**Background**
A group of semiconductor research institutes moves wafer cassettes by hand between the process stations of its pilot lines. It wants a mobile base with a cobot arm that fetches, carries and delivers them. It will have the robots built for its own experiments, so position, motor current and firmware must be open to it in every joint.

**Goals**
- Carry at least five 200 mm cassettes, each up to 7 kg loaded. At least one place lies 850 to 1,000 mm above the floor, for loading by hand.
- Arm: six axes, 10 kg payload including the tool, and at least 1,150 mm of reach from the shoulder axis.
- Travel at 1.3 m/s or more, and brake from top speed within 0.8 m.
- Run for 8 h on one charge at an average of 270 W.
- Stay standing in every permitted arm movement.

**Constraints**
- Cassette: 234 x 203 mm, 220 mm high with its handle. The handle is a T with a head 17 x 3 mm.
- Tool interface: ISO 9409-1-50-4-M6.
- The base is at most 1,200 mm long and 850 mm wide over everything that projects. It turns on the spot within a 1.4 m circle.
- Mass without cassettes: at most 300 kg.
- Indoor use on hard, clean floors with joints up to 5 mm high.
- People share the aisles. The robot detects them on all sides, and has a stop button on both long sides.
- 50 robots a year, built by a small maker of special machines. It buys no moulds or press tools for this number, and two fitters assemble each robot with hand tools and a hoist.

---

**What the brief asks of the machine**

Two load cases rule. In the first, the arm holds 10 kg at full reach. In the second, it swings that load while the base must not tip. Driving is milder: the robot travels with its arm folded. I budget 250 kg empty, but the pieces add up to about 266, so I work with 308 kg including six full cassettes.

**Where six cassettes go**

The arm stands on a cabinet in the middle, 278 mm long, with a bay at each end. An arm over one end would put its wrist 1.3 m outside its mounting with little base beyond it. From the middle, the end casters stand about 0.32 m out on the wrist's side, which shortens the tipping lever to 0.98 m.

A bay takes two nests side by side. Three need 3 x 228 = 684 mm with their locators, against 653 mm between the covers. A wider body would take them, but still offer none at hand height. So each bay gets a shelf with one nest at 911 mm: four below and two above.

A cassette in a bay ends at 744 mm and the shelf's underside is at 892, which leaves 148 mm. The tool stands 96 mm above the handle, and lifting over the locators takes 15. The wrist stays beside the shelf. A cassette on the shelf ends at 1,131 mm, and the shoulder housing passes at 1,142. That gap would crush a hand on the handle, so the safety controller holds the arm still while the scanners see anyone near enough to reach a shelf. Loading by hand therefore interrupts its work.

**Wheels that keep their grip**

The drive wheels sit at mid-length, so the bumpers sweep a 1.2 m circle. With the axle under one end caster line the circle would be 1.8 m, beyond the 1.4 m allowed.

Two wheels and four casters on a rigid frame could leave a wheel hanging over a floor joint. So each wheel shares a 15 mm steel rocker with the caster at the charging end. The rocker swings ±2.5°, which allows 345 x tan 2.5° = 15 mm between wheel and caster. The other two casters are fixed under bridges. With the centre of mass near the middle, the pivots carry 345/480 = 72 % of the weight. The wheels take 210/345 of that, or 44 %.

Braking at 0.18 g from 1.5 m/s takes 1.5²/(2 x 1.77) = 0.64 m. Laden, it needs 308 x 1.77 x 0.08/2 = 22 N m per wheel. The 16:1 gear motors give 28 N m.

**Standing still under a moving arm**

The rockers' pivots lie only 135 mm from the middle, too near for a working arm. Before the arm unfolds, a self-locking electric jack on the deck runs down onto each rocker. Support then moves out to the end casters. If half the laden weight stands on one, with its wheel trailing outward, its jack bears 1.5 kN x 238/195 = 1.8 kN; it holds 3 kN.

**An arm with open joints**

A bought arm would save work, but usually keeps its joint firmware closed, so the joints are our own. The links are 612 and 572 mm, and the wrist adds 116: 1,300 mm of reach.

At full reach, with the gripper turned outward, the payload hangs 1.4 m out and asks 10 x 9.81 x 1.4 = 137 N m of the shoulder. The arm's own weight adds about 120 by estimate, so about 260 in all. The large joint is rated at 280. One joint size throughout would be simpler, but a large drive set weighs 3.06 kg and a wrist set 0.73. Three large ones in the wrist add 7 kg at about 1.2 m, or 82 N m, and overload the shoulder. Hence three sizes:

- Base and shoulder: 280 N m. The base turns about a vertical axis, so it only accelerates the arm.
- Elbow: 123 N m. The payload takes 10 x 9.81 x 0.79 = 78, and the forearm about 40 by estimate.
- Wrists: 43 N m. A load under the gripper, 220 mm from wrist 1's axis, takes 22 before the wrist's own weight.

Each joint has a frameless motor, a 100:1 strain wave gear, a crossed roller bearing, two encoder rings and a drive board. The brake slips at about twice the rated torque, which caps the load on the links. At 530 N m the upper tube, 104 mm across, sees 530,000/34,200 = 16 MPa at its bored end. The forearm tube sees 22 MPa at 250 N m.

**Holding a cassette by its handle**

Friction alone could drop a cassette. Each finger has a closed pocket, 21 x 3.2 mm, that takes the T head, so the cassette hangs by form. A 1.5 mm chamfer leads the head in. The gripper's worm keeps it shut without power.

**Making fifty a year without moulds**

The frame is laser-cut S235. Webs and bridges stand by tabs in an 8 mm floor plate and are welded. Welding distorts, so the web flanges carry 1 mm of stock and the tower's bars 2 mm. Their seats are faced and drilled afterwards.

Deck and roof are aluminium, 10 and 20 mm thick. In steel of the same thickness they would add 44 kg and bring the robot to 310 kg. Covers are 1.5 mm sheet, flat or with folded or rolled corners.

Joint housings are A356, sand cast on a core and milled at their three mouths. Turned parts fill them. The caps are sintered PA12, since no mould will be bought. Locators and hose clamps are cut from acetal.

Motors, gears, bearings, casters, jacks, battery, scanners, controllers, camera and gripper are bought.

**Power and cables**

The battery holds 51.2 V x 50 Ah = 2.56 kWh; a shift takes 270 W x 8 h = 2.16. Arm supply and bus run from board to board through the joints' hollow centres. One cable for camera and gripper runs outside in a 30 mm hose, so it can be changed without opening a joint. The hose limits wrist 1 to 240° of travel, and wrists 2 and 3 to 180° each. A spring reel on the roof lets the base turn ±360°.

**Assembly and service**

The frame is welded and machined first. Rockers, power parts, battery, ledge, scanners and skirts follow, then deck, jacks and tower, then controls, roof and upper covers. Joints are built on the bench and joined from the foot outward; hose and tool come last.

The battery slides out once an end skirt is off. A drive wheel comes off sideways behind its skirt. Its motor is drawn inward and lifted through the deck's middle opening.

**Check against the brief**

- Cassettes: met in number, six, with two at 911 mm. The sprung trays under two full cassettes, and the arm's way into each nest, are to be tested.
- Payload: to be tested, also hot. By estimate it takes 260 of 280 N m at the shoulder and 118 of 123 at the elbow.
- Reach: met, about 1,270 mm within the hose's limit on wrist 1, and 1,300 without it.
- Speed: met by the drives' rating, 1.5 m/s.
- Braking: 0.64 m calculated, to be tested. It needs friction of about 0.4 at the wheels before weight shifts.
- Run time: met by calculation with a new pack, 9.5 h from full. Once ageing has taken 16 % of its capacity, it no longer lasts 8 h and must be replaced.
- Standing: to be tested first. Sideways, the weight holds an estimated 575 N m, and the shoulder's rated torque would ask 550 with the arm upright. So the arm controller's safety board must let the shoulder push, up or down, with at most half that torque beyond what holds the arm in its pose. Upright, that asks 550/2 = 275 N m. With the stretched arm leaning out, holding it adds at most the other 140 before the push must shrink, so about 275 + 140 = 415 in all. A fixed limit of 140 would let the load sink: with the upper arm 20° forward and the forearm level, holding alone takes 118 + (260 - 118) x sin 20° = 167. From 1 m/s, a power cut would lift a caster by about 3 mm for a moment, so the board must hold the tool to 0.5 m/s, which leaves about a quarter of that lift. Both limits make the arm slower, and neither is in the model yet.
- Cassette fit: met in the nest, with 1 mm of play. The fingers' pockets leave 0.2 mm over the thickness of the handle's head, less their paint and the handle's tolerance. So the pockets must stay unpainted, and their width be settled on real handles before release.
- Tool interface: met, with a 63 mm face, a 31.5 mm recess, four M6 on a 50 mm circle and a 6 mm pin.
- Base size: missed in length, by 16 mm. The base itself measures 1,046 mm over the bumpers and 766 over the side scanners' guards, but with the hose of the folded arm it is 1,046 + 170 = 1,216 mm long.
- Turning circle: missed, by 5 mm. The base alone sweeps 1.2 m. In the present folded pose the hose reaches about 170 mm past the bumper, above waist height and some 116 mm off the centre line. It sweeps 2 x √((523 + 170)² + 116²) = 1,405 mm, just over the 1,400 allowed.
- Mass: met by estimate, 266 kg.
- Floor joints: 15 mm of rocker travel against 5; to be tested. A joint under a fixed caster can unload the other one, but both drives stay loaded.
- Open joints: not shown yet. Each joint has two encoder rings and a board of our own, but the boards' circuit and program have still to be worked out, and must give access to position, motor current and firmware.
- Detection of people: scanners face every side; coverage and stopping, the arm's too, are to be tested.
- Stop buttons: met, one on each long side.
- Tooling and labour: met on tooling, since nothing needs a permanent mould or press tool; the sand castings take patterns and core boxes. Two-fitter assembly is to be tried on the first robot.

The tightest trade-offs are the sideways margin, the elbow's torque, the 11 mm between shoulder and shelf cassette, and the wrist travel given up to the hose.

**Open points**

The model that follows doesn't have these yet, and they hold up its release:

- A travelling pose that draws the hose in by at least 16 mm lengthwise, and by 3 mm on the radius of the turning circle. Leaning the upper arm 5° further back would draw it in by about 20 mm, but pulls on the hose's loop at the shoulder. Whether that loop is long enough, or the hose must change, has to be worked out and tried.
- The safety board's two limits, on the shoulder's push and the tool's speed. The model still reckons with the full rated torque and 1 m/s.
- The joint boards' circuit and program, with access to position, motor current and firmware.
- Finger pockets without paint, and of a width settled on real handles. The model still has the fingers painted all over.

design.py (build123d, millimetres) builds the pieces and their assembly, and ends with product, the parts list, where each made piece names the folder of its shop programs. Its other words: bodies: what moves as one, the first standing still; joins: how the copies of a body hold; joints: a tree, each at 0 in the pose drawn; stops: copies that meet at the end of a range; couples: gears, screws, belts and cables; rolls: how it runs on the floor; springs: their two ends; cables: drawn only; order: each copy with the way it comes from, and how far; show: about six seconds of the product at work; along: threaded on before the wire is fixed; carries: the load of its use; yearly: how many are made in a year; spec: the ratings, loads, sizes and flows of such a product; drives: what moves each axis; tools: tool points with their payload. Part 1 of 5:

FILE: design.py
"""Mobile manipulator: a differential-drive chassis, two carrier bays, a cabinet and a six-axis arm of the 10 kg class."""

import math
from collections import defaultdict
from contextlib import contextmanager
from types import SimpleNamespace as Sizes

from build123d import *


# ---------------------------------------------------------------- body
LENGTH, WIDTH, CORNER = 1010, 656, 60
SHEET, SEAM = 1.5, 0.5  # covers and the gaps between them
EDGE_BREAK = 0.3  # on the cut edges that a hand meets: milled on the plates, brushed on the covers
END_X, SIDE_Y = LENGTH / 2 - SHEET, WIDTH / 2 - SHEET  # inner faces of the covers
FLOOR_Z, SKIRT_TOP, DECK_Z, RIM_Z, PANEL_TOP, ROOF_TOP = 25, 175, 225, 545, 1082, 1090
SKIRT_SEAM_X, SKIRT_SCREW_X, SKIRT_SCREW_Z = 389, 381, (62, 155)
END_SCREW_Y, END_SCREW_Z = 140, 82
WAIST_X, WAIST_Y, WAIST_CUT = 422, 248, 83
STAY = Sizes(x=129, pitch=42, hole=21, long=110, flange=32, leg=24)  # three screws in the ledge
BUMPER_OUT, BUMPER_HIGH, BUMPER_CLIP_X = 18, 19, 405
CHARGE = Sizes(wide=184, low=47, high=132, bar_z=(60, 90), bar_long=132, bar_high=10, bar_thick=10, bar_screw=45, lip=3, post=18, block_thick=23.5, foot=70, screws=((0, 124), (-82, 65), (82, 65)))
ISOLATOR_AT, ISOLATOR_WELL = (-207, 117), Sizes(d=46, notch=(24, 31), wide=60, high=74, deep=14)
SCANNER = Sizes(x=436, y=268, d=96, back=45, low=128, feet=30)

# ---------------------------------------------------------------- frame and running gear
FLOOR_T, WEB_T, DECK_T, BRACKET_T = 8, 6, 10, 4
FLOOR_TOP, DECK_TOP = FLOOR_Z + FLOOR_T, DECK_Z + DECK_T
# Frame and tower are welded first; their seats are then faced, and all their bolt holes drilled and tapped from one datum
WEB = Sizes(y=124, near=45, far=300, flange=42, bolt_y=150, bolt_x=(75, 270), cross_top=180, facing=1)
TAB = Sizes(long=24, deep=6, play=0.25, side=160, cross=104, bridge=66)  # webs and bridges stand in slots of the floor plate, on pairs of tabs so far apart
BRACKET = Sizes(wide=30, flange=26, hole=17)
SPACER_AT, PILLAR_D = (95, 233), 20
WHEEL = Sizes(d=160, wide=40, y=255, rim=136, band=3, bolt_r=15.75, hub_y=227)
DRIVE = Sizes(pilot=64, bolt_r=39.5, flange=88, long=190)
# The body stands on the two rockers' pivots at -x and on two casters at +x, with the battery between them. The drive wheels carry 45 % of the weight, and skid at 0.22 g
# on a floor of friction 0.6. The robot drives with its arm folded, and stops at 0.18 g: 0.85 s and 0.64 m from 1.5 m/s. It would take 0.32 g to pitch it.
# Before the arm unfolds, two screw jacks lock the rockers against the deck. Then the weight holds 820 N m lengthwise and 575 sideways, against the 550 that the shoulder's
# rated torque asks with the loaded arm upright, its worst pose. The tool is held to 1 m/s: from there a power cut stops it on the brakes in 0.05 s, and lifts a caster 3 mm at most
ROCKER = Sizes(y=212, t=15, pivot_x=135, pivot_z=70, low=48, top=128, knee=259, holes=(184, 238), buffer=55, boss=28, hub=40, bush=20, collar=2, pin=16)
LOCK = Sizes(x=330, gap=10, ram=20, inside=50, guide=28, below=50, side=40, high=110, motor=32, flange=72, t=6, bolts=58)
PIVOT = Sizes(long=50, wide=106, base=10, slot=ROCKER.hub + 2 * ROCKER.collar + 0.4, cheek=12, high=55, bolts=(30, 88))
BUFFER_D, BUFFER_HIGH = 25, 12
ROCK = round(math.degrees(math.atan((ROCKER.low - FLOOR_TOP - BUFFER_HIGH) / (ROCKER.buffer + BUFFER_D / 2))), 1)
CASTER = Sizes(x=345, high=100, d=75, trail=28, plate=90, bolts=72, pad=8, room=148)
BRIDGE_SPAN, BRIDGE_WIDE = 168, 96
BATTERY = Sizes(x=241, long=370, wide=236, high=135, step=(40, 25), tongue=40, hold=180, tray=3, pole=6, handle=(120, 40, 65))
SERVO = Sizes(x=-370, y=55, long=130, wide=95, high=35, ports=4)
CONTACTOR_AT, CONTACTOR_HOLES, FUSE_HIGH = (-232, 40), 68, 19
PRECHARGE = Sizes(x=-232, y=-102, long=50, wide=30, high=16)
POWER_BOARD = Sizes(x=-115, long=90, wide=130, corner=3, holes=(80, 120))
FAN = Sizes(x=-20, y=0, side=80, high=25, holes=71.5, guard=1.5)
DECK_OPENING, FAN_PLATE = (190, 256), Sizes(long=230, wide=96, t=4, screws=(210, 70))
HATCH = Sizes(x=285, long=250, wide=220, lap=16)

# ---------------------------------------------------------------- cabinet
CABINET_X, PANEL_FLANGE = 139, 25
TOWER_X = CABINET_X - SHEET
POST_Y, WIDE_SCREW_Z, MIDDLE_SCREW_Z = 239, (572, 795, 1018), 846
SIDE_SCREW_X, SIDE_SCREW_Z = 125, (277, 471, 572, 795, 1018)
ROOF_SCREW_Y, ROOF_SCREW_Z = 308, 1076
POST, POST_WALL, POST_RADIUS, BAR_T, BAR_FACING, BAR_WIDE, BAR_BOLTS, RAIL_T, ROOF_T = 40, 4, 6, 10, 2, 80, (120, 48), 6, 20
POST_LOW, POST_HIGH = DECK_TOP + BAR_T, ROOF_TOP - ROOF_T - BAR_T
RAIL_Z, SHELF_RAIL_Z, SIDE_RAIL_Z, PLATE_SCREW_X = (300, 340), (830, 970), (560, 900), 185
STOP = Sizes(z=747, d=84, deep=30)
BUTTON_Z, BUTTON_X, BUTTON_D = 691, (-41, 0, 41), 16
SLOT = Sizes(x=64, z=366, wide=42, high=170, deep=22, foot=303, clip=385, lean=6)
SIDE_LIDAR_Z, LIDAR = 308, Sizes(side=60, base=36, hood=50, holes=48)
GUARD = Sizes(wide=66, below=36, lip=5, out=55)
BRUSH = Sizes(x=175, z=924, wide=24, high=38)
HOSE_COVER = Sizes(y=-190, long=166, wide=120, high=40, screws=(136, 90))
REEL = Sizes(d=104, high=33, ears=59, ear_t=3, nose=16, eye_x=44, eye_z=25, hub=12)  # its eye lies above the foot's screw heads, and below all that the shoulder sweeps
EQUIPMENT_T, EQUIPMENT_TOP, DIN_RAIL_AT, DIN_RAIL_LONG = 2, 902, ((-99, 492), (0, 883)), 190
ARM_CONTROLLER = Sizes(x=99, y=590, long=168, wide=451, high=150, ports=5)
NAVIGATOR = Sizes(x=-99, y=755, long=170, wide=130, high=55, ports=4)
COMPUTER = Sizes(x=-99, y=615, long=170, wide=110, high=60, ports=4)
CONVERTER = Sizes(x=-99, y=392, long=160, wide=80, high=38, ports=2)

# ---------------------------------------------------------------- bays and shelves
SHROUD_SCREW_X, SHROUD_SCREW_Y, SHROUD_SCREW_Z, RIM_WIDE = 190, 155, 505, 18
WINDOW = Sizes(z=343, wide=90, high=117, corner=6, deep=72, lidar=36)
BAY_POST = Sizes(wide=40, foot=36, top=535, hole=23)
# A bay has two nests, far enough out that the wrist stands beside the shelf while the gripper reaches in under it
TRAY = Sizes(x=310, z=508, long=310, wide=560, t=6, guides=(280, 530), spring=52, travel=6, nest=(-16, 150), window=(150, 120))
LOCATOR = Sizes(long=65, wide=30, high=25, ledge=10, wall=-3, slope=6, holes=40, pitch=140)
NEST_LONG, NEST_WIDE = 235, 204  # a 200 mm wafer cassette, 234 x 203, and 1 mm of play
READER = Sizes(x=147, y=-64, long=55, wide=40, high=27)  # from the middle of a nest; both stand behind the locators' slopes
SENSOR = Sizes(x=138, y=80, long=40, wide=22, high=24)
# A shelf's plate hangs under its bars, deep in the pan: a cassette 220 high ends at 1,131, and the shoulder sweeps over it at 1,142
SHELF = Sizes(x=475, y=160, low=892, top=965, screw_x=162, screw_z=926, bar=(15, 45), bar_low=901, t=4, bolt_z=(908, 939), plate_screws=(60, 260))
SHELF_BACK = Sizes(t=8, top=963, bolt_y=(122, 138), bolt_z=954)
SHELF_PLAY = 0.3  # on each side of the back and the bars, for the bends and the coat of the pan that slides over them

# ---------------------------------------------------------------- arm
SHOULDER_Z, UPPER_ARM, FOREARM, WRIST_OFFSET, FLANGE_OFFSET = 127, 612, 572, 116, 92
BASE_TURN, SHOULDER_LEAN, ELBOW_FOLD = 12, -2, 137.7
FOOT = Sizes(d=190, t=8, bolt_r=85)
UPPER_TUBE, FORE_TUBE = Sizes(d=104, wall=5, seat=94.8, pins=1, clamps=(206, 487)), Sizes(d=84, wall=2.5, seat=79.6, pins=-1, clamps=(150, 455))  # seat: bored in both ends; pins: the side of its ends that they lie on
HOSE_D, TOOL_CABLE, CLAMP_T, CLAMP_WALL, CLAMP_GAP = 30, 8, 10, 5, 1
CUFF = Sizes(at=(29, -94, 78), slope=27, wall=2.5, back=10, long=17, neck=13, low=49, pad=(70, 92), tie=4, slit=1.5)  # at the hose's lower end, from the middle of the roof
GAP, GASKET_T, GASKET_GAP, CAP_WALL, BAND_T, RING_WIDE, CORE_RADIUS = 0.6, 2, 1.3, 2.5, 1.5, 2, 2.2
FIT, SPIGOT_FIT, BEARING_FIT, DOWEL_FIT = 0.04, 0.1, 0.03, 0.02  # play on the diameter: pilots, spigots in the housings, bonded bearing seats, dowels and centring rings
DIAMOND_LAND, DIAMOND_PRESS = 1, 0.01  # of a diamond pin: the width of its two lands, and the oversize of its m6 shank
SPACER, BOARD_GAP, BOARD_T, CENTRE_WALL, TUBE_LEAD, CAP_SCREWS, LEAD_ANGLE, BRAKE_ANGLE = 8, 10, 1.6, 1, 0.5, (60, 180, 300), 240, 150
BOARD_TURN = LEAD_ANGLE - 270  # a drive board has the motor's pins on its -y side
WASHER_T, STAR_T, FLAT_WALL, REAR_PLATE, REAR_PILOT, BEARING_WALL = 1, 2, 0.8, 2.5, 1.5, 2.5
MOTOR_RING_T, OUTPUT_RING_T, RING_GAP = 1.5, 4, 1.4  # the encoders' rings, and their distance from the board: 0.9 of chip and 0.5 of air
# The board plugs onto these pins. out: beyond the brake's radius; socket: the outside of a pin's receptacle, which is soldered into the board's hole
MOTOR_PINS = Sizes(name="Motor", d=2, out=4, at=(-7.8, 0, 7.8), socket=3.1, hole=3.2)
BRAKE_PINS = Sizes(name="Brake", d=1, out=10, at=(-2, 2), socket=1.8, hole=1.9)
RECEPTACLE = Sizes(long=5, flange=0.6, lip=0.3, play=0.15, band=(2.4, 3.4))
PLUGS = {"branch": (-35, 1), "centre": (122, -1)}  # on a drive board: the angle, and the way round in which the mouth faces
PEG = Sizes(d=3, ahead=1, apart={2: 0, 4: 7.7})  # of a Micro-Fit 3.0 socket, by its supply pins
RING_SCREW_ANGLE, MOUNT_PINS, PLUG_LONG, TUBE_PIN = 205, (120, 240), 30, Sizes(d=5, long=10, at=15)

# A coupling is a socket, a spigot and a ring of radial screws under a seal band
LARGE_COUPLING = Sizes(name="Large", seat=73.5, bore=69, deep=12, band=10, screw=(4, 12), at=5.6, count=12)
MID_COUPLING = Sizes(name="Elbow", seat=56.5, bore=52, deep=12, band=10, screw=(4, 12), at=5.6, count=8)
# The forearm's root bears 218 N m of bending when the elbow's brake slips: 2.3 MPa in its bonded spigot, or, without the bond, 540 N on a screw that grips with 700
FORE_COUPLING = Sizes(name="Forearm", seat=47.5, bore=41.5, deep=18, band=11, screw=(4, 12), at=6, count=12)
SMALL_COUPLING = Sizes(name="Wrist", seat=43, bore=39, deep=9.5, band=8, screw=(3, 10), at=4.5, count=8)
COUPLINGS = (LARGE_COUPLING, MID_COUPLING, FORE_COUPLING, SMALL_COUPLING)


def joint_sizes(**given):
    """A joint's sizes, with the heights that follow from them. z runs from the output's socket face to the cap, x along the branch."""
    s = Sizes(**given)
    s.seat = s.bearing_z[1] + 3  # where the gear case's flange lies in the housing
    s.gear_low = s.bearing_z[1] + 1
    s.gear_top = s.gear_low + s.cup + s.spline
    s.hub_z = s.gear_top + 1.5 - s.shaft_flange[1]  # the shaft's flange lies sunk in the wave generator
    s.seal_z = s.gear_top + 2.5
    s.front_z = s.seal_z + 5  # front rotor bearing; both bearings reach in under the windings
    s.stack_z = s.front_z + s.ball[3] + 1
    s.stator_z = s.stack_z - s.winding
    s.case_top = s.stack_z + s.stack + s.winding + 1 + REAR_PILOT
    s.rear_top = s.case_top + REAR_PLATE
    s.rear_z = s.rear_top - 1 - s.ball[3]  # rear rotor bearing
    s.star_z = s.rear_top + 0.5 + WASHER_T
    s.spring_z = s.star_z + STAR_T + WASHER_T
    s.clip_z = s.spring_z + s.spring.fitted
    s.board_z = s.rear_top + BOARD_GAP
    s.shaft_top = s.board_z - RING_GAP
    s.flat = s.shaft_bore / 2 + FLAT_WALL  # from the axis to the two flats that drive the brake washers
    s.pillar_z = s.board_z + BOARD_T + SPACER
    s.tube_top = s.board_z + BOARD_T + RING_GAP + OUTPUT_RING_T
    return s


# A joint is rated at 80 % of its motor's torque times the ratio, or at its gear's limit if that is less.
# The gears have the sizes of the standard cup sets (CSG-2A); cup runs from the flexspline's seat to the circular spline's.
# A brake slips at 2 faces x 0.15 x its spring's force x the washers' mean radius: 530, 250 and 90 N m at the joint, twice the rated torque.
# amps: the motor's current at the peak torque. pins: the supply pins, each way, of the board's branch plug and centre plug.
# First line of each: the housing and cap. The rest is the drive
LARGE = joint_sizes(
    name="Large", r=75, neck=74, blend=10, out=82, branch=94, top=89, low=29, high=81, wall=4, socket=LARGE_COUPLING,
    register=62, flange_r=72, mount_r=67, mount=(5, 16), ring=11, output=LARGE_COUPLING, dish=5, output_r=33, output_screw=(6, 25),
    bearing=(13, 42, 56), bearing_z=(6, 25), size=32, gear_r=55, pilot=45, cup_r=41, cup=28, spline=14, wave=12, boss=4,
    bolt_r=50, bolt=(5, 70), bolts=8, cup_bolt_r=20, cup_bolt=(8, 20), wave_r=18, wave_screw=12, shaft_flange=(22, 4.5), shaft_bore=19, tube=16,
    ball=("6805", 25, 37, 7), seal=(28, 37), stator_r=47, rotor_r=30, stack=26, winding=6, brake_r=37.5,
    spring=Sizes(d=40, t=1, free=2.3, fitted=1.4, newtons=1110), clip=Sizes(d=23, groove=22, t=1.2), dowel=Sizes(d=5, mount=12, gear=24), code_d=44.5, board=Sizes(r=62, flat=58, plugs=42, pins=(4, 4)), amps=18,
    grams=(1250, 890, 700, 220), motor=3.67, rated=280, peak=330, speed=120)
MID = joint_sizes(
    name="Elbow", r=59, neck=57, blend=7, out=62, branch=78, top=71, low=24, high=63, wall=4, socket=MID_COUPLING,
    register=47, flange_r=55.5, mount_r=51.5, mount=(4, 16), ring=11, output=MID_COUPLING, dish=5, output_r=24, output_screw=(5, 20),
    bearing=(10, 30, 42.5), bearing_z=(5, 20), size=25, gear_r=42.5, pilot=33.5, cup_r=31, cup=24, spline=10, wave=9, boss=3.5,
    bolt_r=37.5, bolt=(4, 60), bolts=6, cup_bolt_r=15, cup_bolt=(6, 12), wave_r=15, wave_screw=10, shaft_flange=(18.5, 4), shaft_bore=15, tube=13,
    ball=("6804", 20, 32, 7), seal=(22, 30), stator_r=34, rotor_r=21, stack=26, winding=4, brake_r=28,
    spring=Sizes(d=32, t=0.8, free=1.8, fitted=1.1, newtons=660), clip=Sizes(d=18, groove=17, t=1.2), dowel=Sizes(d=4, mount=12, gear=20), code_d=34.5, board=Sizes(r=50, flat=46, plugs=34, pins=(4, 2)), amps=12.5,
    grams=(600, 420, 350, 110), motor=1.54, rated=123, peak=150, speed=180)
SMALL = joint_sizes(
    name="Wrist", r=45, neck=43.5, blend=7, out=54, branch=62, top=58, low=14, high=48, wall=3.5, socket=SMALL_COUPLING,
    register=36, flange_r=42.3, mount_r=39.2, mount=(3, 12), ring=8, output=SMALL_COUPLING, dish=4, output_r=19.5, output_screw=(4, 16),
    bearing=(7, 25, 35), bearing_z=(4, 16), size=20, gear_r=35, pilot=27, cup_r=25, cup=21.5, spline=7.5, wave=7, boss=3,
    bolt_r=31, bolt=(3, 50), bolts=6, cup_bolt_r=12, cup_bolt=(5, 10), wave_r=12, wave_screw=8, shaft_flange=(15.5, 3.5), shaft_bore=11, tube=10,
    ball=("6802", 15, 24, 5), seal=(17, 25), stator_r=25, rotor_r=14.5, stack=14, winding=4, brake_r=20,
    spring=Sizes(d=24, t=0.6, free=1.25, fitted=0.8, newtons=310), clip=Sizes(d=14, groove=13.4, t=1), dowel=Sizes(d=3, mount=10, gear=16), code_d=30, board=Sizes(r=39, flat=36, plugs=26.5, pins=(2, 2)), amps=5,
    grams=(340, 240, 110, 35), motor=0.54, rated=43, peak=56, speed=180)
JOINT_SIZES = (LARGE, MID, SMALL)
RATIO = 100
# The forearm's corner has a cap but no drive
CORNER_HOUSING = Sizes(name="Corner", r=59, neck=48, blend=8, out=66, branch=74, top=62, low=16, high=55, wall=4, socket=FORE_COUPLING, bolt_r=44, pillar_z=112)
TUBE_ENDS = {  # coupling, tube, radius and length of the collar
    "Shoulder tube end": (LARGE_COUPLING, UPPER_TUBE, 72, 3),
    "Elbow tube end": (MID_COUPLING, UPPER_TUBE, 56, 3),
    "Corner tube end": (FORE_COUPLING, FORE_TUBE, 46, 12),
    "Wrist tube end": (SMALL_COUPLING, FORE_TUBE, 43, 3),
}
UPPER_TUBE.start = LARGE.branch + TUBE_ENDS["Shoulder tube end"][3]
UPPER_TUBE.end = UPPER_ARM - MID.branch - TUBE_ENDS["Elbow tube end"][3]
FORE_TUBE.start = CORNER_HOUSING.branch + TUBE_ENDS["Corner tube end"][3]
FORE_TUBE.end = FOREARM - SMALL.branch - TUBE_ENDS["Wrist tube end"][3]
FOOT_HIGH, FLANGE_LONG = SHOULDER_Z - LARGE.out, FLANGE_OFFSET - SMALL.out

# ---------------------------------------------------------------- tool
ISO_9409 = Sizes(face=63, recess=31.5, bolt_r=25)  # ISO 9409-1-50-4-M6
TOOL = Sizes(left=-123, right=92, wide=64, t=6)
CAMERA = Sizes(x=67, long=50, high=169, plate=6, holes=(22, 89), holes_z=-96, plugs_z=-64, top_screws=(30, 36))
GRIPPER = Sizes(x=-104, long=36, wide=44, low=-76, plate=8, holes=(28, 24), holes_z=-45, edge_screws=28, jaw=12, shut=-2.5, open=7.5)
TOOL_SADDLE = Sizes(y=17, z=-45, deep=23)  # holds the hose's end behind the gripper
FINGER = Sizes(base=6, tip=(27, 7, 9), pocket=(21, 3.2), deep=3.5, at=9.5, lead=1.5)  # the pocket takes the head of a carrier's T handle, 17 x 3

# ---------------------------------------------------------------- grommets, threads and screws
BUSHES = {"Bumper bush": (6, SHEET), "Window bush": (12, 5), "Roof bush": (24, ROOF_T), "Bay bush": (30, 5), **{f"{s.name} tube bush": (s.tube - 2 * CENTRE_WALL, 6) for s in JOINT_SIZES}}  # hole and length
# All screws are set with thread lock, which also seals those that pass through a housing's ring.
PITCH = {2.5: 0.45, 3: 0.5, 4: 0.7, 5: 0.8, 6: 1, 8: 1.25}
CLEAR = {2.5: 2.9, 3: 3.4, 4: 4.5, 5: 5.5, 6: 6.6, 8: 9}
CAP_HEAD = {2.5: 4.5, 3: 5.5, 4: 7, 5: 8.5, 6: 10, 8: 13}
CAP, BUTTON, SUNK, SET = "ISO4762", "ISO7380", "ISO10642", "ISO4026"
SKIN_SCREW = (BUTTON, 4, 6)  # button heads, since the sheet is too thin to countersink
CLINCH_HOLE, CLINCH_BODY, SUNK_BELOW = {3: 4.2, 4: 5.4}, {3: (6.3, 1.5), 4: (7.9, 2)}, 0.3
X, Y, Z = Vector(1, 0, 0), Vector(0, 1, 0), Vector(0, 0, 1)
CUT = Mode.SUBTRACT


# ================================================================ features
def facing(origin, z, x):
    return Plane(origin, x_dir=x, z_dir=z).location


def grid(dx, dy, z=0, at=(0, 0)):
    """Places at the corners of a rectangle, or at the ends of a line."""
    return [Pos(at[0] + x, at[1] + y, z) for x in sorted({-dx / 2, dx / 2}) for y in sorted({-dy / 2, dy / 2})]


def circle(r, angles, z=0):
    """Places on a bolt circle: at the given angles, or so many evenly, astride the x axis."""
    angles = [(k + 0.5) * 360 / angles for k in range(angles)] if isinstance(angles, int) else angles
    return [Rot(0, 0, a) * Pos(r, 0, z) for a in angles]


def within(frames, spots):
    """Each of the spots in each of the frames."""
    many = lambda some: some if isinstance(some, list) else [some]
    return [frame * spot for frame in many(frames) for spot in many(spots)]


FLIP = Rot(180, 0, 0)
HALF_TURNS = [Location(), Rot(0, 0, 180)]


def under(spots):
    return within(spots, FLIP)


def radial(c, r):
    """The screws of a coupling, looking outward at radius r."""
    return within(circle(r, c.count, -c.at), Rot(0, 90, 0))


def half_section(*points):
    """A turned outline through (r, z); a third number chamfers that corner."""
    corners = []
    for before, here, after in zip(points[-1:] + points[:-1], points, points[1:] + points[:1]):
        p = Vector(here[0], 0, here[1])
        corners += [p + (Vector(q[0], 0, q[1]) - p).normalized() * here[2] for q in (before, after)] if len(here) > 2 else [p]
    return Face(Wire.make_polygon(corners))


def outline(*points, plane=Plane.XY):
    """A flat outline through (x, y); a third number rounds that corner."""
    face = Face(Wire.make_polygon([p[:2] for p in points]))
    for x, y, r in (p for p in points if len(p) > 2):
        face = face.fillet_2d(r, [min(face.vertices(), key=lambda v: math.hypot(v.X - x, v.Y - y))])
    return plane * (face if face.normal_at().Z > 0 else -face)


def folded(points, t, r, plane=Plane.XY):
    """The section of a folded strip: the points run along its outer face, turning left, with inside radius r."""
    path = [Vector(*p) for p in points]
    left = [Z.cross((b - a).normalized()) for a, b in zip(path, path[1:])]
    shifts = [left[0], *((m + n) / (1 + m.dot(n)) for m, n in zip(left, left[1:])), left[-1]]
    side = lambda line, radius: [(p.X, p.Y, radius)[: 3 if 0 < k < len(line) - 1 else 2] for k, p in enumerate(line)]
    return outline(*side(path, r + t), *side([p + n * t for p, n in zip(path, shifts)][::-1], r), plane=plane)


def block(x0, x1, y0, y1, z0, z1, mode=Mode.ADD):
    add(Solid.make_box(x1 - x0, y1 - y0, z1 - z0, Plane((x0, y0, z0))), mode=mode)


def disc(d, z0, z1, mode=Mode.ADD):
    add(Solid.make_cylinder(d / 2, z1 - z0, Plane((0, 0, z0))), mode=mode)


def drill(spots, d, depth):
    """Plain holes down from each spot; a through thread is drawn so too."""
    with Locations(*spots):
        disc(d, -depth, 0.5, CUT)


def tap(spots, d, depth):
    """Blind threads, with the tap drill three pitches deeper."""
    core, end = round(d - PITCH[d], 1) / 2, depth + 3 * PITCH[d]
    with Locations(*spots):
        add(Solid.revolve(half_section((0, 0.5), (d / 2, 0.5), (d / 2, -depth), (core, -depth), (core, -end), (0, -end - 0.6 * core)), 360, Axis.Z), mode=CUT)


def pin_hole(spots, d, depth):
    """Blind holes, reamed H7."""
    with Locations(*spots):
        add(Solid.revolve(half_section((0, 0.5), (d / 2, 0.5), (d / 2, -depth), (0, -depth - 0.3 * d)), 360, Axis.Z), mode=CUT)


def countersink(spots, d, depth):
    """Holes for countersunk screws whose heads end at the spots."""
    head, r = 1.12 * d, CLEAR[d] / 2
    with Locations(*spots):
        add(Solid.revolve(half_section((0, 0.6), (head + 0.6, 0.6), (r, r - head), (r, -depth), (0, -depth)), 360, Axis.Z), mode=CUT)


def break_edges(cover, size):
    """Breaks both edges of a cover's cut faces; with no size, it stays as the laser leaves it."""
    cut_faces = cover.faces().filter_by(lambda face: 2 * face.area / face.outer_wire().length < SHEET)
    if size:
        chamfer(cut_faces.edges().filter_by(lambda edge: edge.length > 4 * SHEET), size)


def make_ring(bore, outside, z0, z1):
    with BuildPart() as ring:
        disc(outside, z0, z1)
        disc(bore, z0, z1, CUT)
    return ring.part


def make_pan(long, wide, deep):
    """A folded pan with its four walls ending at z = 0 and its floor below."""
    bend = 2 * SHEET
    with BuildPart() as pan:
        extrude(folded([(-long / 2, 0), (-long / 2, -deep), (long / 2, -deep), (long / 2, 0)], SHEET, SHEET, Plane.XZ), wide / 2 - bend, both=True)
        extrude(folded([(-wide / 2, 0), (-wide / 2, -deep), (wide / 2, -deep), (wide / 2, 0)], SHEET, SHEET, Plane.YZ), long / 2 - bend, both=True)
    return pan.part


# ================================================================ standard parts
def make_screw(standard, d, length):
    r, head = d / 2, CAP_HEAD[d] / 2
    shank = [(0, -length), (r, -length, min(0.1 * d, 0.5))]
    shapes = {
        CAP: ([(r, 0), (head, 0), (head, d, 0.08 * d), (0, d)], d, 0.8),
        BUTTON: ([(r, 0), (0.95 * d, 0), (0.95 * d, 0.08 * d), (0.86 * d, 0.22 * d), (0.66 * d, 0.42 * d), (0.4 * d, 0.55 * d), (0, 0.55 * d)], 0.55 * d, 0.62),
        SUNK: ([(r, -0.62 * d), (1.12 * d, 0), (0, 0)], 0, 0.62),
        SET: ([(r, 0), (0, 0)], 0, 0.5),
    }
    rest, top, key = shapes[standard]
    with BuildPart() as screw:
        revolve(half_section(*shank, *rest), Axis.Z)
        with BuildSketch(Plane.XY.offset(top)):
            RegularPolygon(key * r, 6, major_radius=False)
        extrude(amount=-0.45 * d, mode=CUT)
    return screw.part


def make_nut(d, flats, high):
    with BuildPart() as nut:
        with BuildSketch():
            RegularPolygon(flats / 2, 6, major_radius=False)
            Circle(d / 2, mode=CUT)
        extrude(amount=high)
    return nut.part


def make_hex_spacer(d, long, stud):
    with BuildPart() as spacer:
        with BuildSketch():
            RegularPolygon((d + 2.5) / 2, 6, major_radius=False)
        extrude(amount=long)
        disc(d, -stud, 0)
        drill([Pos(0, 0, long)], d, 2 * d)
    return spacer.part


def make_clinch_nut(d):
    shank, (body, high) = CLINCH_HOLE[d] / 2, CLINCH_BODY[d]
    with BuildPart() as nut:
        revolve(half_section((d / 2, -0.9), (shank, -0.9), (shank, 0), (body / 2, 0), (body / 2, high), (d / 2, high)), Axis.Z)
    return nut.part


def make_cable_bush(hole, long):
    """A rubber sleeve, 4 % larger than the hole that it is pushed into"""
    r, bore = 0.52 * hole, 0.38 * hole
    with BuildPart() as bush:
        revolve(half_section((bore, -long), (r, -long), (r, 0), (hole / 2 + 1, 0), (hole / 2 + 1, 1), (bore, 1)), Axis.Z)
    return bush.part


def make_dowel(d, long):
    with BuildPart() as dowel:
        revolve(half_section((0, 0), (d / 2, 0, d / 10), (d / 2, long, d / 10), (0, long)), Axis.Z)
    return dowel.part


def make_diamond_pin(d, long, shank):
    """A hardened locating pin, with a round m6 shank below z = 0. Its head's lands face along the bolt circle, so it clocks a piece that a pilot centres"""
    r, tip, land = (d - DOWEL_FIT) / 2, long - shank, DIAMOND_LAND / 2
    side, seat = math.sqrt(r ** 2 - land ** 2), (d + DIAMOND_PRESS) / 2
    with BuildPart() as pin:
        revolve(half_section((0, -shank), (seat, -shank, d / 10), (seat, 0), (r, 0), (r, tip, d / 10), (0, tip)), Axis.Z)
        with BuildSketch():
            add(outline((land, side), (0.7 * r, 0), (land, -side), (d, -side), (d, side)))
            mirror(about=Plane.YZ)
        extrude(amount=tip, mode=CUT)
    return pin.part


def ears(u):
    """The mounting holes of a cased unit, on top of its ears."""
    return grid(u.long + 14, u.wide - 24 if u.wide > 60 else 0, 2)


def make_cased_unit(u, ports=0):
    """A bought unit in a case with mounting ears, ribbed on top, with a row of sockets."""
    with BuildPart() as unit:
        block(-u.long / 2, u.long / 2, -u.wide / 2, u.wide / 2, 0, u.high)
        fillet(unit.edges().filter_by(Axis.Z), 3)
        block(-u.long / 2 - 13, u.long / 2 + 13, -u.wide / 2 + 4, u.wide / 2 - 4, 0, 2)
        drill(ears(u), CLEAR[4], 2)
        if ports:
            with GridLocations(u.long / (ports + 1), 0, ports, 1):
                block(-7, 7, -u.wide / 2 + 8, -u.wide / 2 + 20, u.high - 6, u.high, CUT)
            with GridLocations(12, 0, int(u.long / 12) - 2, 1):
                block(-3, 3, -u.wide / 2 + 28, u.wide / 2 - 8, u.high - 4, u.high, CUT)
    return unit.part


# ================================================================ chassis
SIDE = facing((0, -SIDE_Y, 0), -Y, X)  # on the inner face of the side covers, y up, z outward
END = facing((-END_X, 0, 0), -X, -Y)
WIDE = facing((-TOWER_X, 0, 0), -X, -Y)
ON_FLOOR = Pos(0, 0, FLOOR_TOP)
PIVOTS = {
    "right rocker": Pos(-ROCKER.pivot_x, -ROCKER.y, FLOOR_TOP),
    "left rocker": Pos(-ROCKER.pivot_x, ROCKER.y, FLOOR_TOP) * Rot(0, 0, 180),
}
PIVOT_BOLTS = grid(*PIVOT.bolts)
BUFFERS = grid(2 * ROCKER.buffer, 0)
CASTERS = grid(2 * CASTER.x, 2 * ROCKER.y)
SPACERS = grid(2 * SPACER_AT[0], 2 * SPACER_AT[1])
LOCKS, LOCK_BOLTS = grid(0, 2 * ROCKER.y, at=(-LOCK.x, 0)), grid(LOCK.bolts, LOCK.bolts)
WEBS = [Pos(way * (WEB.near + WEB.far) / 2, 0, 0) * turn * Pos(0, WEB.y, 0) for way in (-1, 1) for turn in HALF_TURNS]
CROSS_WEB_X = (WEB_T / 2 - WEB.far + 10, -WEB.near - 10, WEB.near + WEB_T / 2)
SIDE_TABS, CROSS_TABS = grid(TAB.side, 0, at=(0, WEB_T / 2)), grid(TAB.cross, 0)
BRIDGE_TABS = within(grid(BRIDGE_SPAN - WEB_T, TAB.bridge), Rot(0, 0, 90))
TAB_SLOTS = within(WEBS, SIDE_TABS) + within([Pos(x, 0, 0) * Rot(0, 0, 90) for x in CROSS_WEB_X], CROSS_TABS) + within(CASTERS[2:], BRIDGE_TABS)
SCANNERS = within(HALF_TURNS, Pos(-SCANNER.x, -SCANNER.y, 0) * Rot(0, 0, 45))
SCANNER_FEET = circle(SCANNER.feet, (60, 180, 300))
BATTERY_END = BATTERY.x + BATTERY.long / 2
BATTERY_BOLTS = grid(0, BATTERY.hold, at=(BATTERY_END + 9, 0))
CONTACTORS = grid(0, 2 * CONTACTOR_AT[1], at=(CONTACTOR_AT[0], 0))
SERVOS = within(Pos(SERVO.x, 0, 0), within(HALF_TURNS, Pos(0, -SERVO.y, 0)))
PRECHARGE_AT = Pos(PRECHARGE.x, PRECHARGE.y, 0)
FLOOR_EARS = within(SERVOS, ears(SERVO)) + within(PRECHARGE_AT, ears(PRECHARGE))
POWER_BOARD_FEET = grid(*POWER_BOARD.holes, at=(POWER_BOARD.x, 0))
CHARGE_FEET = grid(0, 2 * CHARGE.foot, at=(-END_X + CHARGE.block_thick / 2, 0))
DECK_BOLTS = [spot for x in WEB.bolt_x for spot in grid(2 * x, 2 * WEB.bolt_y)]
# Brackets stand with their outer face on x = 0 and their flanges toward +x
SKIRT_BRACKETS = within(HALF_TURNS, [*within(grid(2 * SKIRT_SCREW_X, 0, at=(0, -SIDE_Y)), Rot(0, 0, 90)), *grid(0, 2 * END_SCREW_Y, at=(-END_X, 0))])
LEDGE_SCREWS = within(SKIRT_BRACKETS, Pos(BRACKET.hole, 0, SKIRT_TOP))
STAYS = within(HALF_TURNS, Pos(STAY.x, -SIDE_Y, 0) * Rot(0, 0, 90))
STAY_SCREWS = [Pos(STAY.hole, k * STAY.pitch, SKIRT_TOP) for k in (-1, 0, 1)]
SKIRT_SCREWS = [spot for z in SKIRT_SCREW_Z for spot in grid(2 * SKIRT_SCREW_X, 0, SHEET, (0, z))]
END_SCREWS = within(END, grid(2 * END_SCREW_Y, 0, SHEET, (0, END_SCREW_Z)))
BUMPER_HOLE = facing((-BUMPER_CLIP_X, SIDE_Y, FLOOR_TOP + 5), -Y, X)
CHARGE_SCREWS = [Pos(x, z, SHEET) for x, z in CHARGE.screws]
CHARGE_BARS = [Pos(0, z, SHEET - CHARGE.bar_thick) for z in CHARGE.bar_z]


def plan(inset=0):
    """The body's outline, seen from above."""
    x, y, r = LENGTH / 2 - inset, WIDTH / 2 - inset, CORNER - inset
    return outline((-x, -y, r), (x, -y, r), (x, y, r), (-x, y, r))


def round_the_end(start, z, t=SHEET, inset=0):
    """The section of a cover that runs from one side, round the -x end, to the other."""
    x, y = LENGTH / 2 - inset, WIDTH / 2 - inset
    return folded([(-start, y), (-x, y), (-x, -y), (-start, -y)], t, CORNER - inset - t, Plane.XY.offset(z))


def make_floor_plate():
    """Carries the pivots, battery and power parts; wheels and casters reach through it"""
    with BuildPart() as plate:
        extrude(plan(SHEET + SEAM), -FLOOR_T)
        with BuildSketch():
            with Locations(*CASTERS):
                Circle(CASTER.room / 2)
            with Locations(*grid(0, WIDTH)):  # open to the side, so that a wheel comes off behind its skirt
                RectangleRounded(WHEEL.d - 4, WIDTH - 2 * WHEEL.y + WHEEL.wide + 14, 6)
            with Locations(*grid(0, 2 * ROCKER.y)):
                RectangleRounded(DRIVE.flange, 56, 6)
            with Locations((BATTERY.x, 0)):
                RectangleRounded(BATTERY.long - 70, BATTERY.wide - 60, 20)
            with Locations(*TAB_SLOTS):
                Rectangle(TAB.long + TAB.play, WEB_T + TAB.play)
        extrude(amount=-FLOOR_T, mode=CUT)
        drill(within(list(PIVOTS.values()), within(Pos(0, 0, -FLOOR_TOP), PIVOT_BOLTS + BUFFERS)) + BATTERY_BOLTS, 6, FLOOR_T)
        drill(within(CONTACTORS, grid(CONTACTOR_HOLES, 0)) + within(Pos(0, 0, -2), FLOOR_EARS), 4, FLOOR_T)
        drill(POWER_BOARD_FEET, 3, FLOOR_T)
        drill(SPACERS, CLEAR[8], FLOOR_T)  # the spacers float here, and follow the deck's countersinks
        countersink(under(within(Pos(0, 0, -FLOOR_T), within(SCANNERS, SCANNER_FEET) + CHARGE_FEET)), 5, FLOOR_T)
    return plate.part


def add_tabs(spots):
    with Locations(*spots):
        block(-TAB.long / 2, TAB.long / 2, -WEB_T / 2, WEB_T / 2, FLOOR_TOP - TAB.deep, FLOOR_TOP)


def side_web_blank():
    """As folded and welded in, with stock on its flange."""
    top = DECK_Z + WEB.facing
    with BuildPart() as blank:
        extrude(folded([(WEB.flange, top), (0, top), (0, FLOOR_TOP)], WEB_T, WEB_T + 1, Plane.YZ), (WEB.far - WEB.near) / 2, both=True)
        add_tabs(SIDE_TABS)
    return blank.part


def make_side_web():
    """Stands in the floor plate and carries the deck on its faced flange"""
    middle = (WEB.far + WEB.near) / 2
    with BuildPart() as web:
        add(side_web_blank())
        split(bisect_by=Plane.XY.offset(DECK_Z), keep=Keep.BOTTOM)
        drill([Pos(x - middle, WEB.bolt_y - WEB.y, DECK_Z) for x in WEB.bolt_x], 6, WEB_T)
    return web.part


def make_cross_web():
    """Ties the side webs together; cables pass over it and through it, and the battery's tongues under it"""
    with BuildPart() as web:
        block(-WEB.y, WEB.y, FLOOR_TOP, WEB.cross_top, -WEB_T / 2, WEB_T / 2)
        add_tabs(within(Rot(-90, 0, 0), CROSS_TABS))
        with BuildSketch():
            with Locations((0, (FLOOR_TOP + WEB.cross_top) / 2)):
                RectangleRounded(170, 80, 25)
            with Locations(*grid(BATTERY.hold, 0, at=(0, FLOOR_TOP))):
                Rectangle(BATTERY.tongue + 2, 2 * BATTERY.tray + 1)
        extrude(amount=WEB_T, both=True, mode=CUT)
    return web.part


def make_skirt_bracket():
    """Holds the skirts and the ledge"""
    top = SKIRT_TOP - SHEET
    with BuildPart() as bracket:
        extrude(folded([(BRACKET.flange, top), (0, top), (0, FLOOR_TOP), (BRACKET.flange, FLOOR_TOP)], BRACKET_T, BRACKET_T, Plane.XZ), BRACKET.wide / 2, both=True)
        drill([facing((0, 0, z), -X, Y) for z in (*SKIRT_SCREW_Z, END_SCREW_Z)] + [Pos(BRACKET.hole, 0, top)], 4, BRACKET_T)
    return bracket.part


def make_ledge_stay():
    """Hangs under the ledge, and backs the side skirt's upper edge"""
    top = SKIRT_TOP - SHEET
    with BuildPart() as stay:
        extrude(folded([(STAY.flange, top), (0, top), (0, top - STAY.leg)], BRACKET_T, BRACKET_T, Plane.XZ), STAY.long / 2, both=True)
        drill(within(Pos(0, 0, -SHEET), STAY_SCREWS), 4, BRACKET_T)
    return stay.part


def make_pillar(long, thread):
    """A round bar, tapped at both ends"""
    with BuildPart() as pillar:
        disc(PILLAR_D, 0, long)
        tap([Pos(0, 0, long), FLIP], thread, 2 * thread + 2)
    return pillar.part


def make_side_rocker():
    """Shares the load between a drive wheel and a caster; x toward the caster, y up"""
    axle, arm, tip = WHEEL.d / 2, CASTER.high + CASTER.pad, CASTER.x + CASTER.plate / 2 - 6
    with BuildPart() as rocker:
        with BuildSketch():
            add(outline((0, ROCKER.low), (ROCKER.knee, ROCKER.low, 5), (ROCKER.knee + 27, arm, 10), (tip, arm), (tip, ROCKER.top, 8), (0, ROCKER.top)))
            with Locations((0, axle)):
                Circle(ROCKER.top - axle)
                Circle(DRIVE.pilot / 2, mode=CUT)
            with Locations(*[(x, (ROCKER.low + ROCKER.top) / 2) for x in ROCKER.holes]):
                Circle(19, mode=CUT)
        extrude(amount=ROCKER.t / 2, both=True)
        drill([Pos(ROCKER.pivot_x, ROCKER.pivot_z, ROCKER.t / 2)], ROCKER.boss + 0.2, ROCKER.t)
        drill(within(Pos(0, axle, ROCKER.t / 2), circle(DRIVE.bolt_r, 6)), CLEAR[5], ROCKER.t)
    return rocker.part


def make_caster_bridge():
    """Stands over a caster's hole in the floor plate, at the battery's end"""
    x, top = BRIDGE_SPAN / 2, CASTER.high + WEB_T
    with BuildPart() as bridge:
        extrude(folded([(x, FLOOR_TOP), (x, top), (-x, top), (-x, FLOOR_TOP)], WEB_T, WEB_T + 1, Plane.XZ), BRIDGE_WIDE / 2, both=True)
        add_tabs(BRIDGE_TABS)
        drill(grid(CASTER.bolts, CASTER.bolts, top), 6, WEB_T)
    return bridge.part


def make_caster_pad():
    with BuildPart() as pad:
        with BuildSketch():
            RectangleRounded(CASTER.plate, CASTER.plate, 6)
        extrude(amount=CASTER.pad)
        drill(grid(CASTER.bolts, CASTER.bolts, CASTER.pad), 6, CASTER.pad)
    return pad.part


PIN_Z, CHEEK_Y = ROCKER.pivot_z - FLOOR_TOP, PIVOT.slot / 2 + PIVOT.cheek
PIN_LOCK = Pos(0, CHEEK_Y - PIVOT.cheek / 2, PIVOT.high)


def make_pivot_block():
    """The fork in which a rocker swings; a set screw locks the pin"""
    with BuildPart() as fork:
        block(-PIVOT.long / 2, PIVOT.long / 2, -PIVOT.wide / 2, PIVOT.wide / 2, 0, PIVOT.base)
        block(-PIVOT.long / 2, PIVOT.long / 2, -CHEEK_Y, CHEEK_Y, PIVOT.base, PIVOT.high)
        block(-PIVOT.long / 2, PIVOT.long / 2, -PIVOT.slot / 2, PIVOT.slot / 2, PIVOT.base, PIVOT.high, CUT)
        drill([facing((0, CHEEK_Y, PIN_Z), Y, X)], ROCKER.pin, 2 * CHEEK_Y)
        drill(within(Pos(0, 0, PIVOT.base), PIVOT_BOLTS), CLEAR[6], PIVOT.base)
        drill([PIN_LOCK], 5, PIVOT.high - PIN_Z)
    return fork.part


def make_pivot_pin():
    r, long = (ROCKER.pin - FIT) / 2, 2 * CHEEK_Y
    with BuildPart() as pin:
        revolve(half_section((0, -long), (r, -long, 1), (r, 0), (10.5, 0), (10.5, 3, 0.5), (0, 3)), Axis.Z)
    return pin.part


def make_pivot_bush():
    bore, r = ROCKER.pin / 2, ROCKER.bush / 2 + 0.025
    with BuildPart() as bush:
        revolve(half_section((bore, -10), (r, -10, 0.4), (r, 0), (12, 0), (12, ROCKER.collar), (bore, ROCKER.collar)), Axis.Z)
    return bush.part


def make_buffer():
    with BuildPart() as buffer:
        disc(BUFFER_D, 0, BUFFER_HIGH)
        disc(6, -FLOOR_T, 0)
    return buffer.part


def make_rocker_lock():
    """An electric jack on the deck, over a rocker's caster end; z = 0 is the deck's top"""
    half = LOCK.side / 2
    with BuildPart() as case:
        block(-half, half, -half, half, 0, LOCK.high)
        block(-LOCK.flange / 2, LOCK.flange / 2, -LOCK.flange / 2, LOCK.flange / 2, 0, LOCK.t)
        fillet(case.edges().filter_by(Axis.Z), 4)
        with Locations((half + LOCK.motor / 2 - 2, 0, 0)):
            disc(LOCK.motor, LOCK.high / 3, LOCK.high)
        disc(LOCK.guide, -LOCK.below, 0)
        disc(LOCK.ram + SPIGOT_FIT, -LOCK.below, LOCK.inside, CUT)
        drill(within(Pos(0, 0, LOCK.t), LOCK_BOLTS), CLEAR[5], LOCK.t)
    return case.part


def make_lock_ram():
    """Drawn in, it clears the rocker's swing. It runs down until it meets the rocker"""
    r, tip = LOCK.ram / 2, ROCKER.top + LOCK.gap - DECK_TOP
    with BuildPart() as ram:
        revolve(half_section((0, tip), (r, tip, 2), (r, LOCK.inside), (0, LOCK.inside)), Axis.Z)
    return ram.part


def make_caster_plate():
    with BuildPart() as plate:
        with BuildSketch(Plane.XY.offset(CASTER.high)):
            RectangleRounded(CASTER.plate, CASTER.plate, 8)
        extrude(amount=-5)
        revolve(half_section((0, 77.5), (16, 77.5), (16, 80.9), (10, 80.9), (10, 89), (32, 89), (32, 95), (0, 95)), Axis.Z)
        drill(grid(CASTER.bolts, CASTER.bolts, CASTER.high), CLEAR[6], 5)
    return plate.part


CASTER_AXLE = facing((-CASTER.trail, 0, CASTER.d / 2), Y, X)


def make_caster_fork():
    x, z = -CASTER.trail, CASTER.d / 2
    with BuildPart() as fork:
        disc(64, 81, 88.95)
        for y in (-16.5, 21):
            extrude(outline((-24, 82), (x - 13, z - 12, 10), (x + 13, z - 12, 10), (24, 82), plane=Plane.XZ.offset(-y)), 4.5, dir=-Y)
        disc(20.1, 80, 90, CUT)
        with Locations(CASTER_AXLE):
            disc(12, -24, 24)
    return fork.part


def make_caster_wheel():
    with BuildPart() as wheel:
        revolve(half_section((6.05, -16.4), (12, -16.4), (12, -15), (CASTER.d / 2, -15, 3), (CASTER.d / 2, 15, 3), (12, 15), (12, 16.4), (6.05, 16.4)), Axis.Z)
    return wheel.part


DRIVE_FACE = WHEEL.hub_y - ROCKER.y + ROCKER.t / 2  # from the gearbox's mounting face to its output flange


ENCODER_SOCKET = Pos(0, 40, 9 - DRIVE.long)


def make_wheel_drive():
    """Gearbox, motor, brake and encoders; z outward from the rocker's inner face. The safety encoder has a socket of its own"""
    with BuildPart() as drive:
        block(-30, 30, -30, 30, -DRIVE.long, -50)
        chamfer(drive.edges().filter_by(Axis.Z), 6)
        disc(68, -50, -8)
        disc(DRIVE.flange, -8, 0)
        disc(DRIVE.pilot - FIT, 0, ROCKER.t + 1)
        disc(40.1, -10, ROCKER.t + 1, CUT)
        drill(circle(DRIVE.bolt_r, 6), 5, 8)
        block(-14, 14, 30, 42, -DRIVE.long + 20, -DRIVE.long + 60)
        with Locations(ENCODER_SOCKET * Rot(-90, 0, 0)):
            disc(14, -11, 0)
    return drive.part


def make_wheel_drive_output():
    with BuildPart() as output:
        disc(40, -9.95, DRIVE_FACE)
        drill([Pos(0, 0, DRIVE_FACE)], 20, 5)
        drill(circle(WHEEL.bolt_r, 6, DRIVE_FACE), 5, 12)
    return output.part


TYRE_Z = WHEEL.y - WHEEL.wide / 2 - WHEEL.hub_y
HUB_WEB = TYRE_Z + 8


def make_wheel_hub():
    """z outward from the gearbox's flange"""
    r, out, pilot = (WHEEL.rim - SPIGOT_FIT) / 2, TYRE_Z + WHEEL.wide, 10 - FIT / 2
    with BuildPart() as hub:
        revolve(half_section((6, -4), (pilot, -4, 0.5), (pilot, 0), (24, 0), (24, TYRE_Z - 2), (r + 2, TYRE_Z - 2), (r + 2, TYRE_Z), (r, TYRE_Z), (r, out, 1), (r - 7, out), (r - 7, HUB_WEB), (6, HUB_WEB)), Axis.Z)
        drill(circle(WHEEL.bolt_r, 6, HUB_WEB), CLEAR[5], HUB_WEB)
    return hub.part


def make_tyre_band():
    return make_ring(WHEEL.rim, WHEEL.rim + 2 * WHEEL.band, 0, WHEEL.wide)


def make_tyre():
    r = WHEEL.rim / 2 + WHEEL.band
    with BuildPart() as tyre:
        revolve(half_section((r, 0), (WHEEL.d / 2, 0, 3), (WHEEL.d / 2, WHEEL.wide, 3), (r, WHEEL.wide)), Axis.Z)
    return tyre.part


BATTERY_POLES = [Pos(BATTERY_END - BATTERY.step[0] / 2, y, BATTERY.high - BATTERY.step[1]) for y in (60, -60, 20, -20)]  # plus, minus, and the charging pair


def make_battery():
    x, y = BATTERY.long / 2, BATTERY.wide / 2
    with BuildPart() as battery:
        block(BATTERY.x - x, BATTERY.x + x, -y, y, 0, BATTERY.high)
        fillet(battery.edges().filter_by(Axis.Z), 6)
        block(BATTERY_END - BATTERY.step[0], BATTERY_END, -y, y, BATTERY.high - BATTERY.step[1], BATTERY.high, CUT)
        with Locations(*grid(0, BATTERY.hold)):
            block(BATTERY.x - x - 16, BATTERY_END + 18, -BATTERY.tongue / 2, BATTERY.tongue / 2, 0, BATTERY.tray)
        drill(within(Pos(0, 0, BATTERY.tray), BATTERY_BOLTS), CLEAR[6], BATTERY.tray)
        with Locations(*BATTERY_POLES):
            disc(18, 0, BATTERY.pole)
        drill(within(BATTERY_POLES[::2], Pos(0, 0, BATTERY.pole)), 8, 12)
        wide, out, z = BATTERY.handle
        extrude(folded([(BATTERY_END, -wide / 2), (BATTERY_END + out, -wide / 2), (BATTERY_END + out, wide / 2), (BATTERY_END, wide / 2)], 8, 6, Plane.XY.offset(z)), 12)
    return battery.part


def make_contactor():
    with BuildPart() as contactor:
        with BuildSketch():
            SlotOverall(CONTACTOR_HOLES + 12, 20)
        extrude(amount=4)
        disc(54, 0, 58)
        with Locations(*grid(27, 0)):
            disc(8, 58, 72)
        drill(grid(CONTACTOR_HOLES, 0, 4), CLEAR[4], 4)
    return contactor.part


def make_fuse():
    """Screws onto a plus pole of the battery, so that no length of lead is unfused; its cap covers the lug"""
    with BuildPart() as fuse:
        with BuildSketch():
            RectangleRounded(24, 24, 4)
        extrude(amount=FUSE_HIGH)
        disc(8, -10, 0)
    return fuse.part

def make_power_board():
    with BuildPart() as board:
        with BuildSketch():
            RectangleRounded(POWER_BOARD.long, POWER_BOARD.wide, POWER_BOARD.corner)
        extrude(amount=BOARD_T)
        drill(grid(*POWER_BOARD.holes, BOARD_T), 3.2, BOARD_T)
    return board.part


def scanner_plan():
    r = SCANNER.d / 2
    return outline((-r, -r, r - 1), (SCANNER.back, -r, 4), (SCANNER.back, r, 4), (-r, r, r - 1))


def make_scanner():
    high, r = SKIRT_TOP + 1 - SCANNER.low, SCANNER.d / 2
    top = DECK_Z - 2 - SCANNER.low
    with BuildPart() as scanner:
        extrude(scanner_plan(), high)
        revolve(half_section((0, high), (r - 4, high), (r - 1, top - 8), (r - 1, top, 2), (0, top)), Axis.Z)
        drill(under(SCANNER_FEET), 5, 10)
    return scanner.part


def make_side_skirt(edge=EDGE_BREAK):
    with BuildPart() as skirt:
        block(-SKIRT_SEAM_X, SKIRT_SEAM_X, FLOOR_Z, SKIRT_TOP, 0, SHEET)
        break_edges(skirt, edge)
        drill(SKIRT_SCREWS, CLEAR[4], SHEET)
    return skirt.part


def make_end_skirt(charging, edge=EDGE_BREAK):
    with BuildPart() as skirt:
        extrude(round_the_end(SKIRT_SEAM_X + 2 * SEAM, FLOOR_Z), SKIRT_TOP - FLOOR_Z)
        if charging:
            with Locations(END):
                block(-CHARGE.wide / 2 - SEAM, CHARGE.wide / 2 + SEAM, CHARGE.low - SEAM, CHARGE.high + SEAM, -1, 3, CUT)
            with BuildSketch(Plane(END * Pos(*ISOLATOR_AT, 0))):
                Circle(ISOLATOR_WELL.d / 2)
                RectangleRounded(*ISOLATOR_WELL.notch, 3, align=(Align.CENTER, Align.MIN))
            extrude(amount=SHEET, mode=CUT)
        break_edges(skirt, edge)
        drill(END_SCREWS, CLEAR[4], SHEET)
        drill([BUMPER_HOLE], *BUSHES["Bumper bush"])
    return skirt.part


def make_bumper():
    with BuildPart() as bumper:
        extrude(round_the_end(SKIRT_SEAM_X + 2, FLOOR_Z, BUMPER_OUT, -BUMPER_OUT), BUMPER_HIGH)
        rims = bumper.edges().filter_by(Plane.XY).filter_by(lambda e: e.length > BUMPER_OUT + 1)
        inner = plan(-1).moved(Pos(0, 0, FLOOR_Z))
        fillet([e for e in rims if not inner.is_inside(Vector((e @ 0.5).X, (e @ 0.5).Y, FLOOR_Z))], 8)
    return bumper.part


def make_bumper_clip():
    """Covers the place where the bumper's lead turns in."""
    with BuildPart() as clip:
        block(-10, 10, -BUMPER_OUT - 2, 0, 0, BUMPER_HIGH + 2)
        block(-10, 10, -BUMPER_OUT, 0, 0, BUMPER_HIGH, CUT)
    return clip.part


def make_charge_cover():
    with BuildPart() as cover:
        with BuildSketch():
            with Locations((0, (CHARGE.low + CHARGE.high) / 2)):
                RectangleRounded(CHARGE.wide, CHARGE.high - CHARGE.low, 2)
            with Locations(*[(0, z) for z in CHARGE.bar_z]):
                SlotOverall(CHARGE.bar_long + 2 * (CHARGE.lip + SEAM), CHARGE.bar_high + 2 * (CHARGE.lip + SEAM), mode=CUT)
        extrude(amount=SHEET)
        drill(CHARGE_SCREWS, CLEAR[4], SHEET)
    return cover.part


def make_charge_block():
    """Insulates the charging bars."""
    t = CHARGE.block_thick
    with BuildPart() as body:
        block(-CHARGE.wide / 2 - 6, CHARGE.wide / 2 + 6, FLOOR_TOP, CHARGE.high + 5, -t, 0)
        with BuildSketch():
            with Locations(*[(0, z) for z in CHARGE.bar_z]):
                SlotOverall(CHARGE.bar_long + 2 * CHARGE.lip, CHARGE.bar_high + 2 * CHARGE.lip)
        extrude(amount=SHEET)
        with BuildSketch(Plane.XY.offset(SHEET)):
            with Locations(*[(0, z) for z in CHARGE.bar_z]):
                SlotOverall(CHARGE.bar_long + 0.4, CHARGE.bar_high + 0.4)
        extrude(amount=-CHARGE.bar_thick, mode=CUT)
        drill(within(CHARGE_BARS, grid(2 * CHARGE.bar_screw, 0)), CLEAR[4], t)
        drill(CHARGE_BARS, 9.5, t)  # a brass post stands on the copper itself, and brings the terminal out behind
        tap(within(Pos(0, 0, -SHEET), CHARGE_SCREWS), 4, 10)
        tap([facing((x, FLOOR_TOP, -t / 2), -Y, X) for x in (-CHARGE.foot, CHARGE.foot)], 5, 13.5)
    return body.part


def make_charge_bar():
    with BuildPart() as bar:
        with BuildSketch():
            SlotOverall(CHARGE.bar_long, CHARGE.bar_high)
        extrude(amount=CHARGE.bar_thick)
        tap(under(grid(2 * CHARGE.bar_screw, 0) + [Location()]), 4, 6.2)  # from behind
    return bar.part


LUG = Sizes(t=1, long=20, barrel=6)


def make_ring_lug():
    with BuildPart() as lug:
        disc(8, 0, LUG.t)
        block(0, LUG.long / 2 + 1, -2.5, 2.5, 0, LUG.t)
        with Locations(facing((0, 0, LUG.barrel / 2 - 0.2), X, Y)):
            disc(LUG.barrel, LUG.long / 2, LUG.long)
        drill([Pos(0, 0, LUG.t)], 4.3, LUG.t)
    return lug.part


def make_isolator_pocket():
    """Sets the isolator's knob back behind the skirt."""
    with BuildPart() as pocket:
        add(make_pan(ISOLATOR_WELL.wide, ISOLATOR_WELL.high, ISOLATOR_WELL.deep))
        drill([Pos(0, 0, SHEET - ISOLATOR_WELL.deep)], 22.5, SHEET)
    return pocket.part


def make_isolator_knob():
    with BuildPart() as knob:
        revolve(half_section((0, -16), (11, -16), (11, 0), (21, 0), (21, 4, 2), (0, 4)), Axis.Z)
        with BuildSketch():
            with Locations((0, 4)):
                RectangleRounded(16, 44, 5)
        extrude(amount=9)
    return knob.part


def make_contact_block(side, deep):
    """The body of a panel switch, screwed onto its 22 mm barrel from behind"""
    with BuildPart() as body:
        block(-side / 2, side / 2, -side / 2, side / 2, -deep, 0)
        chamfer(body.edges().filter_by(Axis.Z), 4)
        drill([Location()], 22, 18)
    return body.part
